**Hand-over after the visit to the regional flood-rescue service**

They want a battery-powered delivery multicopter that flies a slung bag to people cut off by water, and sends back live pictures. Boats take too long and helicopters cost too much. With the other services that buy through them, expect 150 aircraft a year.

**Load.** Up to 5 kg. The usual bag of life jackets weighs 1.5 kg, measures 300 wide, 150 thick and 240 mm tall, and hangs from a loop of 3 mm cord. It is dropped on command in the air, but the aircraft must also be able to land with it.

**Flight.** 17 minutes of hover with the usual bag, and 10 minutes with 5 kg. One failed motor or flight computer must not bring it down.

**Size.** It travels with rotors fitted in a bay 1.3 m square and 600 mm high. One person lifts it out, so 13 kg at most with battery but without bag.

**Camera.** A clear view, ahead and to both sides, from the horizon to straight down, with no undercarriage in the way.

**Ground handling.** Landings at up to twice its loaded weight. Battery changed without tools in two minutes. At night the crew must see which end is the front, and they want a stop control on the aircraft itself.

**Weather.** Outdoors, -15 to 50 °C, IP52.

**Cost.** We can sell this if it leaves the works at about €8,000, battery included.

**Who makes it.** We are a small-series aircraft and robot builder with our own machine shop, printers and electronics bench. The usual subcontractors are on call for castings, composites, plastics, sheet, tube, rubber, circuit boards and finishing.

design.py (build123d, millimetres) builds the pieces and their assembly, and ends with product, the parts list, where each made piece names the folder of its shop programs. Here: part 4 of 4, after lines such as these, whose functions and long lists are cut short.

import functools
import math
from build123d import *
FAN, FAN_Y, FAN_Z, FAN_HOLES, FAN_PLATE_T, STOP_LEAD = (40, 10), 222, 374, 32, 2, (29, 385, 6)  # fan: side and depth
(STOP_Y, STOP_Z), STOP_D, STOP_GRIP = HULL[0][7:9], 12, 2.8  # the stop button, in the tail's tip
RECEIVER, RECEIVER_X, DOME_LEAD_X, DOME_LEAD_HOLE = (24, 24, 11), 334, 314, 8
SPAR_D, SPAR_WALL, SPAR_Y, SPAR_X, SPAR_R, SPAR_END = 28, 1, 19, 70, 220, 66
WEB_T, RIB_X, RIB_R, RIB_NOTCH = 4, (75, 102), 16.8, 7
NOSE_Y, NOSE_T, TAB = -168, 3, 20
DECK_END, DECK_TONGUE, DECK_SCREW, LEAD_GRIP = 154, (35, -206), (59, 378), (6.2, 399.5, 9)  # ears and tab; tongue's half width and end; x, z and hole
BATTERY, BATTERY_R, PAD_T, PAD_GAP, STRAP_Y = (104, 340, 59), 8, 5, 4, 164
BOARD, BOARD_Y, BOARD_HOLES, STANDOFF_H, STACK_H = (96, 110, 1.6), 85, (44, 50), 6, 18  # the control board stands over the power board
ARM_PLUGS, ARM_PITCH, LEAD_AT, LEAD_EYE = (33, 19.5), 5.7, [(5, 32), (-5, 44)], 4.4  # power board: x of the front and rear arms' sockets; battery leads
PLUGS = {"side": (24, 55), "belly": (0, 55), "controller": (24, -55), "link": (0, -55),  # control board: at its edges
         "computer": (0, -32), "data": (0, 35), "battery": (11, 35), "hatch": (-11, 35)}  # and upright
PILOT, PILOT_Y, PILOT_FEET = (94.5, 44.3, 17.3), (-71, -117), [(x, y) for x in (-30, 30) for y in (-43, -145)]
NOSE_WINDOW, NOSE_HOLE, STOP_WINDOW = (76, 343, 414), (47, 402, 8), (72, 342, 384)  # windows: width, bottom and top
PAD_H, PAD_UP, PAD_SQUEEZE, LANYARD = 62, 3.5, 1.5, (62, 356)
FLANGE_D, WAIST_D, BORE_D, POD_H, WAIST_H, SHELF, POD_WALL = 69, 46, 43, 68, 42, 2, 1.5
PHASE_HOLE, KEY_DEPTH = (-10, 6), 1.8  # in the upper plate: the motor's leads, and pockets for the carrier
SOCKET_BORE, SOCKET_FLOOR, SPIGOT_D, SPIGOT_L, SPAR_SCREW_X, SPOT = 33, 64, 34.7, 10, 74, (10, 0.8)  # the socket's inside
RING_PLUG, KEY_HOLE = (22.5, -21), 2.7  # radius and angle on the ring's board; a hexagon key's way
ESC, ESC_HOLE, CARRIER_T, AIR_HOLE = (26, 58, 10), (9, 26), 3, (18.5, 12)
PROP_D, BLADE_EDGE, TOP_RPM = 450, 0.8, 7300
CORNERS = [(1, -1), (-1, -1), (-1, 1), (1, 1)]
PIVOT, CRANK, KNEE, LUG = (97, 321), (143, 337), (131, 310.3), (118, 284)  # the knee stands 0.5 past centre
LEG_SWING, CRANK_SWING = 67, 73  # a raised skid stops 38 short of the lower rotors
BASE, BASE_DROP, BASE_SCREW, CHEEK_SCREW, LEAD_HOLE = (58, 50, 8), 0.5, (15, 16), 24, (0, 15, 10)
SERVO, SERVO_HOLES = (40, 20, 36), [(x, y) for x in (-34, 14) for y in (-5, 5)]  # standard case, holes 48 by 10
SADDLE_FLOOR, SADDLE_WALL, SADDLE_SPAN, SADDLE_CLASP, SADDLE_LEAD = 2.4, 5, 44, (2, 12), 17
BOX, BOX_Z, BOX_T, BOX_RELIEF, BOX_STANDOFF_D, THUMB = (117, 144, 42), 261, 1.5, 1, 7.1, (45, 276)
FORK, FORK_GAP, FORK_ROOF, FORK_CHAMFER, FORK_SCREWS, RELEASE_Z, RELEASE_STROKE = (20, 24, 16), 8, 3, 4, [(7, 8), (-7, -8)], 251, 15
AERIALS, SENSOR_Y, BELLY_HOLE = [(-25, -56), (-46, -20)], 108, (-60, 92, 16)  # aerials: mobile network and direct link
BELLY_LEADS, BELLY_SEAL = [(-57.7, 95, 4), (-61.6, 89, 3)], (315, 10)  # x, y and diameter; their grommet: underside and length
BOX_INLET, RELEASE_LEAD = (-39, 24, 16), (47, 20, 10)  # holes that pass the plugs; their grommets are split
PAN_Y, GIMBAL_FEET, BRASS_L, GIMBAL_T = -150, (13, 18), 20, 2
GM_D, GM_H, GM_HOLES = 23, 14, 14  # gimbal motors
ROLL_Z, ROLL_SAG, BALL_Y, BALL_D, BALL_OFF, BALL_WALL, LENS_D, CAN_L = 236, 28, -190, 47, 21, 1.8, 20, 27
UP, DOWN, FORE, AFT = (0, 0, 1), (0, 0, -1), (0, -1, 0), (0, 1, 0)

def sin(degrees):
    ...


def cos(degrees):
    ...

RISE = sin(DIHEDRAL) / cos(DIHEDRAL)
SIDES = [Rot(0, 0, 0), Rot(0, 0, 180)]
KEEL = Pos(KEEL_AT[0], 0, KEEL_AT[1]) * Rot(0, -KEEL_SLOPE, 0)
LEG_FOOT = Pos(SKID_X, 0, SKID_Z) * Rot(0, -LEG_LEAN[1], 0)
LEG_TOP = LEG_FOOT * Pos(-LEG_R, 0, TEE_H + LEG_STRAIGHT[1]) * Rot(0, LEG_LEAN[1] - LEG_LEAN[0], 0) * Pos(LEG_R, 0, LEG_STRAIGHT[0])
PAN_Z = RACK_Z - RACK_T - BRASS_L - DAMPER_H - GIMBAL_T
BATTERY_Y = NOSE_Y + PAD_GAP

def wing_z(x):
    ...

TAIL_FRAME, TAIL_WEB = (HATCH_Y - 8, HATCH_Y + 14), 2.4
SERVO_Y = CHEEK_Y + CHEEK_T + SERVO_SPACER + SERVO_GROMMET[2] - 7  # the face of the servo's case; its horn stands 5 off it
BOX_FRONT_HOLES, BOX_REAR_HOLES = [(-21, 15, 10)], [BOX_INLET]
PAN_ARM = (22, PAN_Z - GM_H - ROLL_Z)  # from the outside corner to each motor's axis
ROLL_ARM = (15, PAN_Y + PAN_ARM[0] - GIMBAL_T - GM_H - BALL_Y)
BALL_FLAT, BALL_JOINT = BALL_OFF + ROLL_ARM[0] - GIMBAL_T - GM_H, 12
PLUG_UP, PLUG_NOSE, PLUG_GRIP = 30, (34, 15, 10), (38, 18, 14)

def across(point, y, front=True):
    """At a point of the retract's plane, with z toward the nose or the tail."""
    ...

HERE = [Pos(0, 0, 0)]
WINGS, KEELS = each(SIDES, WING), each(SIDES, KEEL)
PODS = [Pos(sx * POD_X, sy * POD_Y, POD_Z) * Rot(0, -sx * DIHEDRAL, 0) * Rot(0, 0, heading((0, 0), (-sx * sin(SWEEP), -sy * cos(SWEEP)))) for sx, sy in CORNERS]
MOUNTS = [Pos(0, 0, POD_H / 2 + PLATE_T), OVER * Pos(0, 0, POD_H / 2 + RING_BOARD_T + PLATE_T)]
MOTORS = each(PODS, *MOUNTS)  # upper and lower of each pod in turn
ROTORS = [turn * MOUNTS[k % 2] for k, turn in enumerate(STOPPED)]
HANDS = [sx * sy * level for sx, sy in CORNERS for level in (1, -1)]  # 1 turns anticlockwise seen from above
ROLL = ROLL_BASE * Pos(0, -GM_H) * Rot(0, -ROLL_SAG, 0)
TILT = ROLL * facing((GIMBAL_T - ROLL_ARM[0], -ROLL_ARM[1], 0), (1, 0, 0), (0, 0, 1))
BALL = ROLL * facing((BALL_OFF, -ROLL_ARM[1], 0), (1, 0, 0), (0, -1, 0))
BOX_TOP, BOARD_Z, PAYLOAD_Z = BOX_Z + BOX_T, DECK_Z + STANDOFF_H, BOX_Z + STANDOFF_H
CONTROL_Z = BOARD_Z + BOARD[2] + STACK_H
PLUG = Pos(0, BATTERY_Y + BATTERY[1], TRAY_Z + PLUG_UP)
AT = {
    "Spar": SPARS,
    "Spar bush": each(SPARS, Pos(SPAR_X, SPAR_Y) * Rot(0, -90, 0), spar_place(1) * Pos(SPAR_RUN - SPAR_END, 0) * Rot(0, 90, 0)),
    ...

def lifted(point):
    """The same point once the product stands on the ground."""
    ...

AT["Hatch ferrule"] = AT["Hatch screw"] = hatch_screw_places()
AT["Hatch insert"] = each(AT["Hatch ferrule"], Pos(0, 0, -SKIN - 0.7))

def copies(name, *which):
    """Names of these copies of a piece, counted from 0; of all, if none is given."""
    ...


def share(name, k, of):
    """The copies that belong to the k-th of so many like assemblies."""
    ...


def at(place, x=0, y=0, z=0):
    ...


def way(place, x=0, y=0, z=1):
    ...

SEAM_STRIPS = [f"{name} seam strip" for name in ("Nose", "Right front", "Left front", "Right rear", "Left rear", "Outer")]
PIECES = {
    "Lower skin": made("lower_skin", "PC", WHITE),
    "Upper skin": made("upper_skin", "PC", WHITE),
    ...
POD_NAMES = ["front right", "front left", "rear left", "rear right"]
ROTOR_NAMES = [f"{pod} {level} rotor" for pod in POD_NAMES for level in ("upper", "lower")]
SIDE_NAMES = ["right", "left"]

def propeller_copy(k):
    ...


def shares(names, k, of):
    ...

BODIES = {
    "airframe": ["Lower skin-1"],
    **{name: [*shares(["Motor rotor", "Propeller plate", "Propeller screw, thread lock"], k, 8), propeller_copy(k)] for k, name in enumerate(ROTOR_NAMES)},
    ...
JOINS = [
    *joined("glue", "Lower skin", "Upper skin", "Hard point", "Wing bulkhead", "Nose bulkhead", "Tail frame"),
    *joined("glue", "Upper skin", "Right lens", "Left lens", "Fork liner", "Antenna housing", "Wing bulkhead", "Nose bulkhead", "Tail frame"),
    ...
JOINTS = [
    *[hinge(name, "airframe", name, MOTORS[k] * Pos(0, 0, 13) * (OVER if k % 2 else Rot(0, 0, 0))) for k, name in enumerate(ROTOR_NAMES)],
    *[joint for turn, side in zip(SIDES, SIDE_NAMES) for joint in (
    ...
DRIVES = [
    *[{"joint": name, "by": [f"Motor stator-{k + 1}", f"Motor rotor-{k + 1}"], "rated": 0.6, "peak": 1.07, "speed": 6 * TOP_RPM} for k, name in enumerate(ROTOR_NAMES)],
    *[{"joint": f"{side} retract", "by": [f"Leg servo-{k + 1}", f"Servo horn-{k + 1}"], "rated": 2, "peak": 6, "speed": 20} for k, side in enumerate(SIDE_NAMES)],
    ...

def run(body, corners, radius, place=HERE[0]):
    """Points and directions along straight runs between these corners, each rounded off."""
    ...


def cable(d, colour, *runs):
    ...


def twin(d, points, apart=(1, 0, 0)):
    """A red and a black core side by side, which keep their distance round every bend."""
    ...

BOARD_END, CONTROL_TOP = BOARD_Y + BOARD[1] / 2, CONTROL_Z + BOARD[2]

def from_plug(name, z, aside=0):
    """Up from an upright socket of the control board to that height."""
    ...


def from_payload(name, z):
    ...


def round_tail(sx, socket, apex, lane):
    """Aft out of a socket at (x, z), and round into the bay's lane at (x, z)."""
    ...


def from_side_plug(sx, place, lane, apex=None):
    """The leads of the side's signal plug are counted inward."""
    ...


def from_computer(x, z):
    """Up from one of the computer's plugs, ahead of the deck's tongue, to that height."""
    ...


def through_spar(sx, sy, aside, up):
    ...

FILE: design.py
def arm_cables(k):
    (sx, sy), pod, z, rear = CORNERS[k], PODS[k], wing_z(SPAR_X), CORNERS[k][1] > 0
    into_spar = lambda lane, aside, up: [(sx * lane[0], sy * SPAR_Y + aside, lane[1]), (sx * (SPAR_X + 12), sy * SPAR_Y + aside, z + up + 12 * RISE)]
    for m, aside in enumerate((-3.5, 3.5)):  # supply of each speed controller
        n, level = 2 * rear + m, BOARD_Z + BOARD[2] + 6.5
        lane, y = (57.2 + 2.6 * n, level), -sx * aside
        start = run("airframe", round_tail(sx, (ARM_PLUGS[rear] + (0.5 - m) * ARM_PITCH, level), 160 + 2.6 * n, lane) + into_spar(lane, aside, -2), 9)
        end = [["airframe", at(pod, x, y * grow, -2), way(pod, -1, 0, 0)] for x, grow in ((SOCKET_FLOOR, 1), (ESC[0] / 2, 1.3))]
        yield from twin(2.4, start + through_spar(sx, sy, aside, -2) + end, UP)
    ring = (RING_PLUG[0] * cos(RING_PLUG[1]), -RING_PLUG[0] * sin(RING_PLUG[1]), -POD_H / 2)
    for j, aside in enumerate((-2.4, 0, 2.4)):  # the pulse of each speed controller, and the ring's supply
        lane, y = (57 + 2.1 * j, 405.2 + 2.2 * rear), -sx * aside
        start = run("airframe", from_side_plug(sx, 3 * rear + j, lane) + into_spar(lane, aside, 3.5), 5.5)
        inside = [(26, 2 * y, 5.5), (ESC[0] / 2, 2 * y, 5.5)] if aside else [(40, 0, 3.5), (26, 7.5, 2), (16.8, 9.4, 1.5), (17.4, 9.4, -22), ring]
        yield cable(1.8, "white" if aside else "grey", start, through_spar(sx, sy, aside, 3.5), run("airframe", [(SOCKET_FLOOR, y, 3.5), *inside], 30 if aside else 5.5, pod))
    for mount in MOUNTS:
        yield cable(4, "black", run("airframe", [(0, PHASE_HOLE[0], 0), (0, PHASE_HOLE[0], -4), (0, -6, ESC[1] / 2 - 6.5 - abs(mount.position.Z))], 12, pod * mount))

def wing_cables(k):
    side, sx = SIDES[k], (1, -1)[k]
    hole = [at(side * KEEL, s, LEAD_HOLE[1], h) for s, h in ((-32, SADDLE_LEAD), (0, SADDLE_LEAD), (0, -16.5))]
    servo = [at(side, CRANK[0] - 2, SERVO_Y + 26, z) for z in (356, CRANK[1] + SERVO[1] / 2)]
    inside = [(70, 52, 380), (76, 15, 372)] if sx > 0 else [(-70, 45, 366), (-70, 14, 362), (-70, -12, 362), (-88, -15, 372)]
    yield cable(2.5, "black", run("airframe", [*from_side_plug(sx, 8, (65.3, 395.5), 173), (sx * 65.3, 78, 395.5), *inside, *hole, *servo], 8))
    under = [at(WINGS[k], x, sx * y, w) for x, y, w in ((92, 54, -4), (118, 46, -22), (180, 43, -17), (205, 37, -19), (240, 41, -13), (268, 73, -13), (288, 104, -15),
                                                        (304, 104, -14), (313, 60, -6), (DOME_LEAD_X, 0, 4), (DOME_LEAD_X, 0, 23), (RECEIVER_X - RECEIVER[0] / 2, 0, 23))]
    yield cable(2.2, "black", run("airframe", [*from_side_plug(sx, 7, (59.6, 410)), (sx * 59.6, 70, 410), *under], 6.7))
    eye, (hole_x, hole_z, d) = AT["Headlight board"][k], NOSE_HOLE
    yield cable(1.8, "red", run("airframe", [*from_side_plug(sx, 6, (57, 409.8)), (sx * 57, -135, 409.8), (sx * hole_x, -160, hole_z), (sx * hole_x, -182, hole_z),
                                             (sx * 26, -226, 396), at(eye, z=-16), at(eye)], 6.5))
    x, y = sx * PLUGS["controller"][0], BOARD_Y + PLUGS["controller"][1]
    yield cable(3, "grey", run("airframe", [(x, y + 6, CONTROL_TOP + 5), (x, y - 18, CONTROL_TOP + 5), (x, -12, 427), (sx * 33, -40, 427),
                                            (sx * 33, PILOT_Y[k] + 5, 427), (sx * 33, PILOT_Y[k] + 5, 416)], 9.5))
    yield cable(2, "blue", run("airframe", [*from_computer(sx * 16, 408), (sx * 16, -162, 408), (sx * 27, -146, 425),
                                            (sx * 33, PILOT_Y[k] - 15, 425), (sx * 33, PILOT_Y[k] - 15, 416)], 6.2))
    (x, y), (grip_x, grip_z, d), loop = LEAD_AT[k], LEAD_GRIP, PLUG.position.Y + PLUG_GRIP[2] + 20
    yield cable(6, ("red", "black")[k], run("airframe", [at(PLUG, sx * grip_x, PLUG_GRIP[2]), (sx * grip_x, loop, PLUG.position.Z), (sx * grip_x, loop, grip_z),
                                                         (sx * grip_x, BOARD_Y + y + 9, grip_z), (x, BOARD_Y + y, BOARD_Z + 4.6)], 18.5))


def drawer_cables():
    link_y, plug = BOARD_Y + PLUGS["link"][1], PLUG * Pos(14, PLUG_GRIP[2])
    yield cable(3, "black", run("airframe", [(0, y, z + BOARD[2] + 4) for y, z in ((link_y + 6, BOARD_Z), (link_y - 19, BOARD_Z), (link_y - 19, CONTROL_Z), (link_y + 6, CONTROL_Z))], 9.2))
    forward = lambda x: [(x, -14, 429), (x, -36, 394), (x, -148, 394), (x, -160, 404), *from_computer(x, 404)[::-1]]
    yield from twin(1.8, run("airframe", from_plug("computer", 429) + forward(0), 6))
    yield cable(3, "blue", run("airframe", [*from_plug("data", 429), (-8, 85, 429), *forward(-8)], 9.2))
    yield cable(2.2, "grey", run("airframe", [*from_plug("battery", 429), (11, 166, 429), (14, 205, 408), (14, 205, PLUG.position.Z), at(plug)], 7))
    yield cable(1.8, "yellow", run("airframe", [*from_plug("hatch", 429, -1.2), (-12.2, 166, 429), (-STOP_LEAD[0], 200, 400), (-STOP_LEAD[0] - 1, 208, STOP_LEAD[1]),
                                                (-STOP_LEAD[0] - 1, 238, STOP_LEAD[1]), (0, 242, STOP_Z), (0, STOP_Y - 18, STOP_Z)], 5.5))
    yield cable(1.8, "black", run("airframe", [*from_plug("hatch", 429, 1.2), (-9.8, 166, 429), (-26, 198, 400), (1 - STOP_LEAD[0], 208, STOP_LEAD[1]),
                                               (1 - STOP_LEAD[0], FAN_Y + 7, STOP_LEAD[1]), (-FAN[0] / 2, FAN_Y + 7, STOP_LEAD[1])], 5.5))
    x, z = LANYARD  # the cord that the hatch hangs on while it is off
    yield {**cable(1.5, "black", run("airframe", [(x, TAIL_FRAME[0], z), (x, 151, z), (x + 2, 151, z + 14), (x + 2, 160, z + 14), (x - 3, 160, z - 8), (x - 3, 169, z - 8), (x, 169, z),
                                                  (x, BATTERY_Y + BATTERY[1] + NOSE_T, z)], 4.5)), "finish": "black fabric"}


def rack_cables():
    (supply, data), inlet_x, inlet_z, modem_top = BELLY_LEADS, BOX_INLET[0], BOX_Z + BOX_INLET[1], BOX_TOP + 16
    down = lambda socket, apex, x, y, side: [*round_tail(-1, (socket, CONTROL_TOP + 6), apex, (-x, 395.5)), (x, y, 395.5), (x, y, 306), (inlet_x + side, y, inlet_z)]
    yield cable(supply[2], "black", run("airframe", [*down(2.5, 178, *supply[:2], 2), (inlet_x + 2, 50, inlet_z), (-12, 10, 292), *from_payload("belly", 292)[::-1]], 12.2))
    yield cable(data[2], "blue", run("airframe", [*down(-2.5, 182, *data[:2], -2), (inlet_x - 2, 52, inlet_z), (-32, 34, inlet_z + 4), (-22, 28, modem_top)], 9.2))
    yield from twin(1.4, run("airframe", [*from_payload("modem", 287), (15, 28, 287), (15, 28, modem_top)], 6))
    yield cable(2, "black", run("airframe", [(0, SENSOR_Y - 13, 301), (0, 82, 301), (0, 74, 306), (0, 56, 305), (22, 10, 292), *from_payload("sensor", 290)[::-1]], 6.5))
    for (x, y), turn in zip(AERIALS, ((-30, -30, 272), (-30, 10, 267))):
        yield cable(1.8, "black", run("airframe", [(x, y, BOX_Z + 8), (x, y, 279), turn, (-30, 18, turn[2])], 6))
    x, y, d = RELEASE_LEAD
    yield cable(2, "black", run("airframe", [*from_payload("release", 286), (x, y, 286), (x, y, RELEASE_Z), (x, 8, RELEASE_Z)], 6.5))
    x, z, d = BOX_FRONT_HOLES[0]
    yield cable(2.5, "black", run("airframe", [*from_payload("gimbal", 290), (x + 2, -56, 290), (x + 2, -58, BOX_Z + z), (x + 2, -BOX[1] / 2, BOX_Z + z)], 7.6))
    yield cable(2.5, "blue", run("airframe", [(-24, 18, 275), (-24, -30, 275), (x - 0.5, -50, BOX_Z + z), (x - 1.5, -BOX[1] / 2, BOX_Z + z)], 8))
    yield cable(2, "black", run("airframe", [(-12, -76, BOX_Z + 23), (-12, -76, 296), (0, -118, 298), (0, PAN_Y, 296), (0, PAN_Y, PAN_Z - 2)], 6.2),
                run("pan", [(0, PAN_Y, PAN_Z - GM_H), (0, PAN_Y, 253), (17, -136, 254), (17, -115, 247), (0, -114, ROLL_Z), (0, PAN_Y + PAN_ARM[0] - 4, ROLL_Z)], 6.2),
                run("roll", [(0, 0, 0), (0, -14, 0), (-11, -20, 0), (-11, GM_D / 2 - ROLL_ARM[1], 0)], 6.2, ROLL))
    yield cable(2, "black", run("roll", [(0, 0, 0), (0, 0, 3)], 1, TILT), run("camera", [(0, 0, GM_H), (0, 0, GM_H + BALL_FLAT - 9)], 1, TILT))


# Supply rails
#   44.4 V (39.6 near empty): up to 3300 W, or 75 to 85 A, in hover with 5 kg, and 8 x 23 = 184 A at the motors' peak. Battery (200 A, 250 A fuse),
#     anti-spark plug (120 A lasting, 250 A peak), two 8 AWG silicone leads, power board. There four shunts measure the current, and a 30 A fuse,
#     a pair of 23 A contacts and a 14 AWG ETFE twin lead supply each 40 A speed controller, whose three phase leads reach its motor (23 A peak).
#     The motors have no brake and no encoder. A 7 A fuse and the short black lead supply the control board.
#   12 V, 5 A, on the control board, for computer (0.7 A), rings and headlights (0.3 A a side) and fan (0.1 A); each branch has its fuse.
#   12 V, 5 A, on the control board, for the two leg servos alone (0.8 A each at rated torque, 2.5 A stalled), with a fuse each.
#   5 V, 1 A, twice, on the control board: each supplies one flight controller and, through a fuse, one satellite receiver; both supply the change-over.
#   12 V, 5 A and 5 V, 1 A on the payload board, from 44.4 V through a 3 A fuse and the black belly lead: gimbal controller (2 A), modem (0.7 A) and release
#     servo (0.5 A) with a fuse each, and the landing sensor. The gimbal's loom runs through its hollow motors to their windings and encoders and to the camera.
# Signals
#   Each flight controller's grey lead carries its supply, the pulses for all eight rotors, the legs and the release, its heartbeat, the battery's volts
#     and amps, and CAN. The first controller flies; 30 ms after its heartbeat ends, the control board switches every pulse over to the second.
#   White pairs take the pulses to each speed controller, grey pairs supply the rings, red ones the headlights; three-core leads reach the leg servos.
#   CAN joins both controllers to the satellite receivers, the landing sensor, the gimbal and, by the battery plug's signal pins, the battery's
#     gauge and thermistor: they bring the aircraft home before the battery is empty or hot. Blue leads carry data: computer to each flight controller
#     and to the modem, and video from the gimbal to the modem.
# Stop
#   The flight controllers arm and disarm on a command by radio, and keep that state: no wire has to stay whole for the rotors to turn.
#   The button in the tail's tip closes its yellow lead. That blocks all pulses on the control board, and opens the battery's main switch, which cuts the 44.4 V
#     and stays open until the battery's plug has been pulled.
CABLES = [*(c for k in range(4) for c in arm_cables(k)), *(c for k in range(2) for c in wing_cables(k)), *drawer_cables(), *rack_cables()]


# ---- Order of assembly

def put(name, which=(), local=(0, 0, 1), travel=30):
    """Steps that bring these copies in along a direction of their own; those that come the same way share a step."""
    steps = {}
    for k in which or range(len(AT.get(name, HERE))):
        steps.setdefault(tuple(way(AT.get(name, HERE)[k], *local)), []).extend(copies(name, k))
    return [{"put": names, "from": list(direction), "travel": travel} for direction, names in steps.items()]


def step(names, direction=None, travel=40, **more):
    return {"put": names if isinstance(names, list) else [names], **({"from": list(direction), "travel": travel} if direction else {}), **more}


def group(name, steps, direction=None, travel=40, **more):
    return [{"group": name, "steps": steps}, step("@" + name, direction, travel, **more)]


def frame_steps():
    return [
        step("Wing bulkhead-1"), step(copies("Spar rib", 0, 2), FORE, 60), step(copies("Spar rib", 1, 3), path=[[0, 0, -RIB_NOTCH], [0, -60, 0]]),
        *group("tray", [step("Battery tray-1"), step(copies("Payload post"), UP, 20)], path=[[0, 0, 20], [0, -200, 0]]),
        step(copies("Deck rail"), AFT, 190),
        *group("nose", [step("Nose bulkhead-1"), step("Stop pad-1", AFT)], FORE, 20),
        *group("tail", [step("Tail frame-1"), *put("Hatch insert", travel=10), *put("Deck insert", travel=10), step("Hatch seal-1", in_place="opened")], AFT, 60),
        *put("Spar", local=(1, 0, 0), travel=55), *put("Spar bush", travel=10),
    ]


def drawer_steps():
    """Boards, computer and flight controllers are built and wired on the deck, which slides in from the tail."""
    units = [step("Deck-1"), step(copies("Deck standoff"), DOWN, 10), *put("Lead grommet", travel=10), step("Power board-1", UP), *put("Board spacer"),
             step("Control board-1", UP), *put("Board screw", range(4)), *put("Computer"), *put("Avionics screw"),
             *put("Damper", range(4)), step("Damped plate-1", UP), *put("Damper screw", range(4)), *put("Flight controller")]
    return [*group("drawer", units, AFT, 400), *put("Deck screw")]


def hatch_steps():
    fan = [step("Fan plate-1"), *put("Fan"), *put("Fan screw"), *put("Fan nut")]
    hatch = [step("Hatch-1"), *put("Stop button", travel=25), *put("Button nut", travel=20), *group("fan", fan, FORE, 90), step("Battery stop-1", FORE)]
    return [*group("hatch", hatch, AFT, 80), *(step([f"Hatch ferrule-{k + 1}", f"Hatch screw-{k + 1}"], way(place), 12) for k, place in enumerate(AT["Hatch screw"]))]


def pod_steps(k):
    mine = lambda name: share(name, k, 4)
    steps = [*put("Arm socket", [k], (-1, 0, 0)), *put("Spar screw, thread lock", mine("Spar screw, thread lock")), *put("Pod barrel", [k], (-1, 0, 0)),
             *put("Foot screw, thread lock", mine("Foot screw, thread lock"))]
    steps += group(f"{POD_NAMES[k]} controllers", [step(copies("Controller carrier", k)), *put("Speed controller", mine("Speed controller")),
                                                   *put("Controller screw, thread lock", mine("Controller screw, thread lock"))], way(PODS[k]), 80)
    steps += put("Red ring board" if k < 2 else "Blue ring board", [k % 2])
    for m in (2 * k, 2 * k + 1):
        steps += group(f"{ROTOR_NAMES[m]} motor", [step(shares(["Motor stator", "Motor winding", "Motor bearing", "Motor rotor"], m, 8)),
                                                   *put("Motor plate" if m % 2 else "Upper motor plate", [k], DOWN),
                                                   *put("Motor screw, thread lock", share("Motor screw, thread lock", m, 8))], way(MOTORS[m]))
        steps += put("Plate screw, thread lock", share("Plate screw, thread lock", m, 8))
    return steps + put("Light ring", [k], travel=50)


def leg_steps(k):
    side, mine = SIDE_NAMES[k], lambda name: share(name, k, 2)
    front, rear = way(SIDES[k], *FORE), way(SIDES[k], *AFT)
    return [
        *group(f"{side} base", [step(copies("Leg base", k)), *put("Cheek dowel", mine("Cheek dowel"), travel=10)], way(KEELS[k], *DOWN), 30),
        *put("Base screw, thread lock", mine("Base screw, thread lock")), *put("Lead sleeve", [k], DOWN, 20),
        *group(f"{side} servo", [step(copies("Servo cheek", k)), *put("Crank bush", [k]), *put("Servo spacer", mine("Servo spacer")),
                                 *group(f"{side} drive", [step(copies("Leg servo", k)), step(copies("Servo horn", k), front, 15),
                                                          *put("Servo grommet", mine("Servo grommet"), travel=6)], rear),
                                 *put("Servo screw, thread lock", mine("Servo screw, thread lock")),
                                 *put("Drive crank", [k]), *put("Horn screw, thread lock", mine("Horn screw, thread lock"))], rear, 30),
        *put("Cheek screw, thread lock", [4 * k, 4 * k + 1]),
        *group(f"{side} socket", [step(copies("Leg socket", k)), *put("Pivot bush", mine("Pivot bush")), *put("Link", [k], (-1, 0, 0)), step(copies("Lug pin", k), front, 30),
                                  step(copies("Knee pin", k), front, 30)], front, 60),
        step(copies("Idler crank", k), front, 40), *put("Knee washer", [k]), *put("Knee bolt, thread lock", [k], travel=40),
        *group(f"{side} cheek", [step(copies("Idler cheek", k)), *put("Crank post", mine("Crank post")),
                                 *put("Post screw, thread lock", mine("Post screw, thread lock"))], front, 30),
        *put("Cheek screw, thread lock", [4 * k + 2, 4 * k + 3]), *put("Pivot pin", [k], travel=70), step(copies("Pivot clip", k), DOWN, 15),
        *group(f"{side} leg", [step(copies("Skid", k)), *put("Foot tube", [k]), *put("Tee half", mine("Tee half"), (1, 0, 0), 20),
                               *put("Skid sleeve", mine("Skid sleeve"), DOWN, 100), *put("End ring", mine("End ring"), DOWN, 10),
                               step(copies("Leg", k), way(SIDES[k] * LEG_FOOT), 35), *put("Foot pin", [k])], way(SIDES[k] * LEG_TOP, *DOWN), 35),
        *put("Leg collar", [k], travel=10), *put("Leg screw, thread lock", [k], travel=16),
    ]


def rack_steps():
    box = [step("Equipment box-1"), *put("Box standoff", local=DOWN, travel=12), step(copies("Payload standoff"), DOWN, 10),
           *put("Grommet", travel=10), *put("Inlet grommet", travel=10),
           *group("fork", [step("Release fork-1"), *put("Release bush", travel=10)], DOWN),
           *group("release", [step(["Release servo-1", "Release rod-1"]), *put("Release pin", local=DOWN), *put("Release cross pin", travel=12)], (1, 0, 0), 25), *put("Box screw, thread lock", range(4)),
           step("Modem-1", UP, 50), *put("Box screw, thread lock", [4, 5]), step(copies("Modem aerial"), DOWN), step(copies("Aerial nut"), UP),
           step("Payload board-1", UP, 50), *put("Board screw", range(4, 8)), step("Gimbal controller-1", FORE)]
    return [
        *group("rack", [step("Rack-1"), step(["Landing camera and rangefinder-1", *copies("Brass standoff")], DOWN), *put("Tongue screw")], DOWN),
        *put("Rack screw, thread lock"),
        *group("box", box, DOWN, 60), *put("Thumb screw", travel=15), *put("Damper", range(4, 8)),
        *group("pan motor", [step(["Gimbal stator-1", "Gimbal rotor-1"]), step("Gimbal plate-1", UP), *put("Loom bush", [0]), *put("Gimbal screw", [0, 1])], DOWN),
        *put("Damper screw", range(4, 8)),
        step("Pan arm-1", DOWN), *put("Loom bush", [1, 2], travel=10), *put("Gimbal screw", [2, 3]),
        *group("roll motor", [step(["Gimbal stator-2", "Gimbal rotor-2"]), step("Roll arm-1", FORE), *put("Loom bush", [3]), *put("Gimbal screw", [6, 7]),
                              step(["Gimbal stator-3", "Gimbal rotor-3"], way(TILT)),
                              *put("Tilt can"), *put("Can screw"), *put("Can cap"), *put("Camera shell"), *put("Gimbal screw", [8, 9], travel=45),
                              step("Camera-1", path=[way(BALL, -11.5, 0, 0), way(BALL, 0, 0, 40)]), *put("Camera cap")], FORE),
        *put("Gimbal screw", [4, 5], travel=15),
    ]


def order():
    eyes = [step("Upper skin-1"), *(step(f"{side} lens-1", way(eye, *DOWN), 16) for side, eye in zip(("Right", "Left"), AT["Headlight board"])),
            *put("Headlight board", local=DOWN, travel=15)]
    steps = [step("Lower skin-1"), step("Nose grille-1", UP, 60), step("Dust screen-1", UP, 60), step("Belly grommet-1", DOWN, 20), step(copies("Hard point"), UP, 60), *put("Leg saddle", travel=60),
             *group("frame", frame_steps(), UP, 160), *(s for name in SEAM_STRIPS for s in put(name, travel=15)), *group("upper skin", eyes, UP, 120),
             *put("Fork liner", travel=60), *put("Antenna housing", local=(1, 0, 0))]
    for k in range(2):
        steps += group(f"{SIDE_NAMES[k]} antenna", [step(copies("Antenna lid", k)), *put("Satellite receiver", [k])], way(WINGS[k]), 20)
    steps += [s for k in range(4) for s in pod_steps(k)] + [s for k in range(2) for s in leg_steps(k)] + rack_steps() + drawer_steps()
    for k, rotor in enumerate(ROTORS):
        steps += [step(propeller_copy(k), way(rotor), 20), *put("Propeller plate", [k]), *put("Propeller screw, thread lock", share("Propeller screw, thread lock", k, 8))]
    return steps + [step("Battery-1", AFT, 360), step("Battery strap-1", in_place="tied"), step("Battery plug-1", AFT, 20),
                    *hatch_steps(),
                    step("Bag-1", FORE, 320), step("Sling-1", in_place="tied"), step("Tape-1", in_place="tied")]


def spun(turns):
    return {name: 360 * turns * hand for name, hand in zip(ROTOR_NAMES, HANDS)}


if __name__ == "__main__":
    product = {
        "name": "coaxial eight-rotor delivery drone with payload bag",
        "yearly": 150,
        "balances": True,
        "pieces": PIECES,
        "bodies": BODIES,
        "joins": JOINS,
        "joints": [{**joint, "at": lifted(joint["at"])} for joint in JOINTS],
        "loops": [{"between": [f"{side} link", f"{side} leg"], "at": lifted(at(turn * across(LUG, 0))), "axis": [0, 1, 0]} for turn, side in zip(SIDES, SIDE_NAMES)],
        "stops": [{"joint": f"{side} retract", "at": turn, "between": [f"Idler crank-{k + 1}", f"Crank post-{3 * k + post}"]}
                  for k, side in enumerate(SIDE_NAMES) for turn, post in ((0, 2), (CRANK_SWING, 3))],
        "drives": DRIVES,
        "tools": [{"on": "Release pin-1", "at": lifted([0, 0, RELEASE_Z]), "payload_kg": 5}],
        "carries": [{"on": ["Release pin-1"], "newtons": 49}],
        "cables": [{**lead, "through": [[body, lifted(point), along] for body, point, along in lead["through"]]} for lead in CABLES],
        "order": order(),
        "show": [{"move": {**spun(2), "gimbal roll": -ROLL_SAG}, "seconds": 1, "steady": True},
                 {"light": True, "seconds": 0.2},
                 {"move": {**spun(6), "right retract": CRANK_SWING, "left retract": CRANK_SWING, "gimbal pan": 60}, "seconds": 1.6, "steady": True},
                 {"move": {**spun(9), "gimbal pan": -60, "gimbal tilt": 80}, "seconds": 1.2, "steady": True},
                 {"move": {**spun(13), "right retract": 0, "left retract": 0, "gimbal pan": 0, "gimbal tilt": 0}, "seconds": 1.6, "steady": True},
                 {"move": {**spun(14), "release": RELEASE_STROKE}, "seconds": 0.5, "steady": True},
                 {"move": {**spun(15), "load drop": 3}, "seconds": 0.3, "steady": True}],
        # The mass is an estimate: 11.5 kg for all pieces but the load, and about 0.4 kg for the cables. Power and time are for hover with the usual bag.
        # IP52: shell and pods are shut above; grille and fan have dust screens, the speed controllers are potted and all boards varnished.
        "spec": {"grams": 11900, "volts": 44.4, "watts": 2500, "run_hours": 0.28, "ip": 52, "use": "outdoor", "celsius": [-15, 50], "rpm": TOP_RPM},
    }
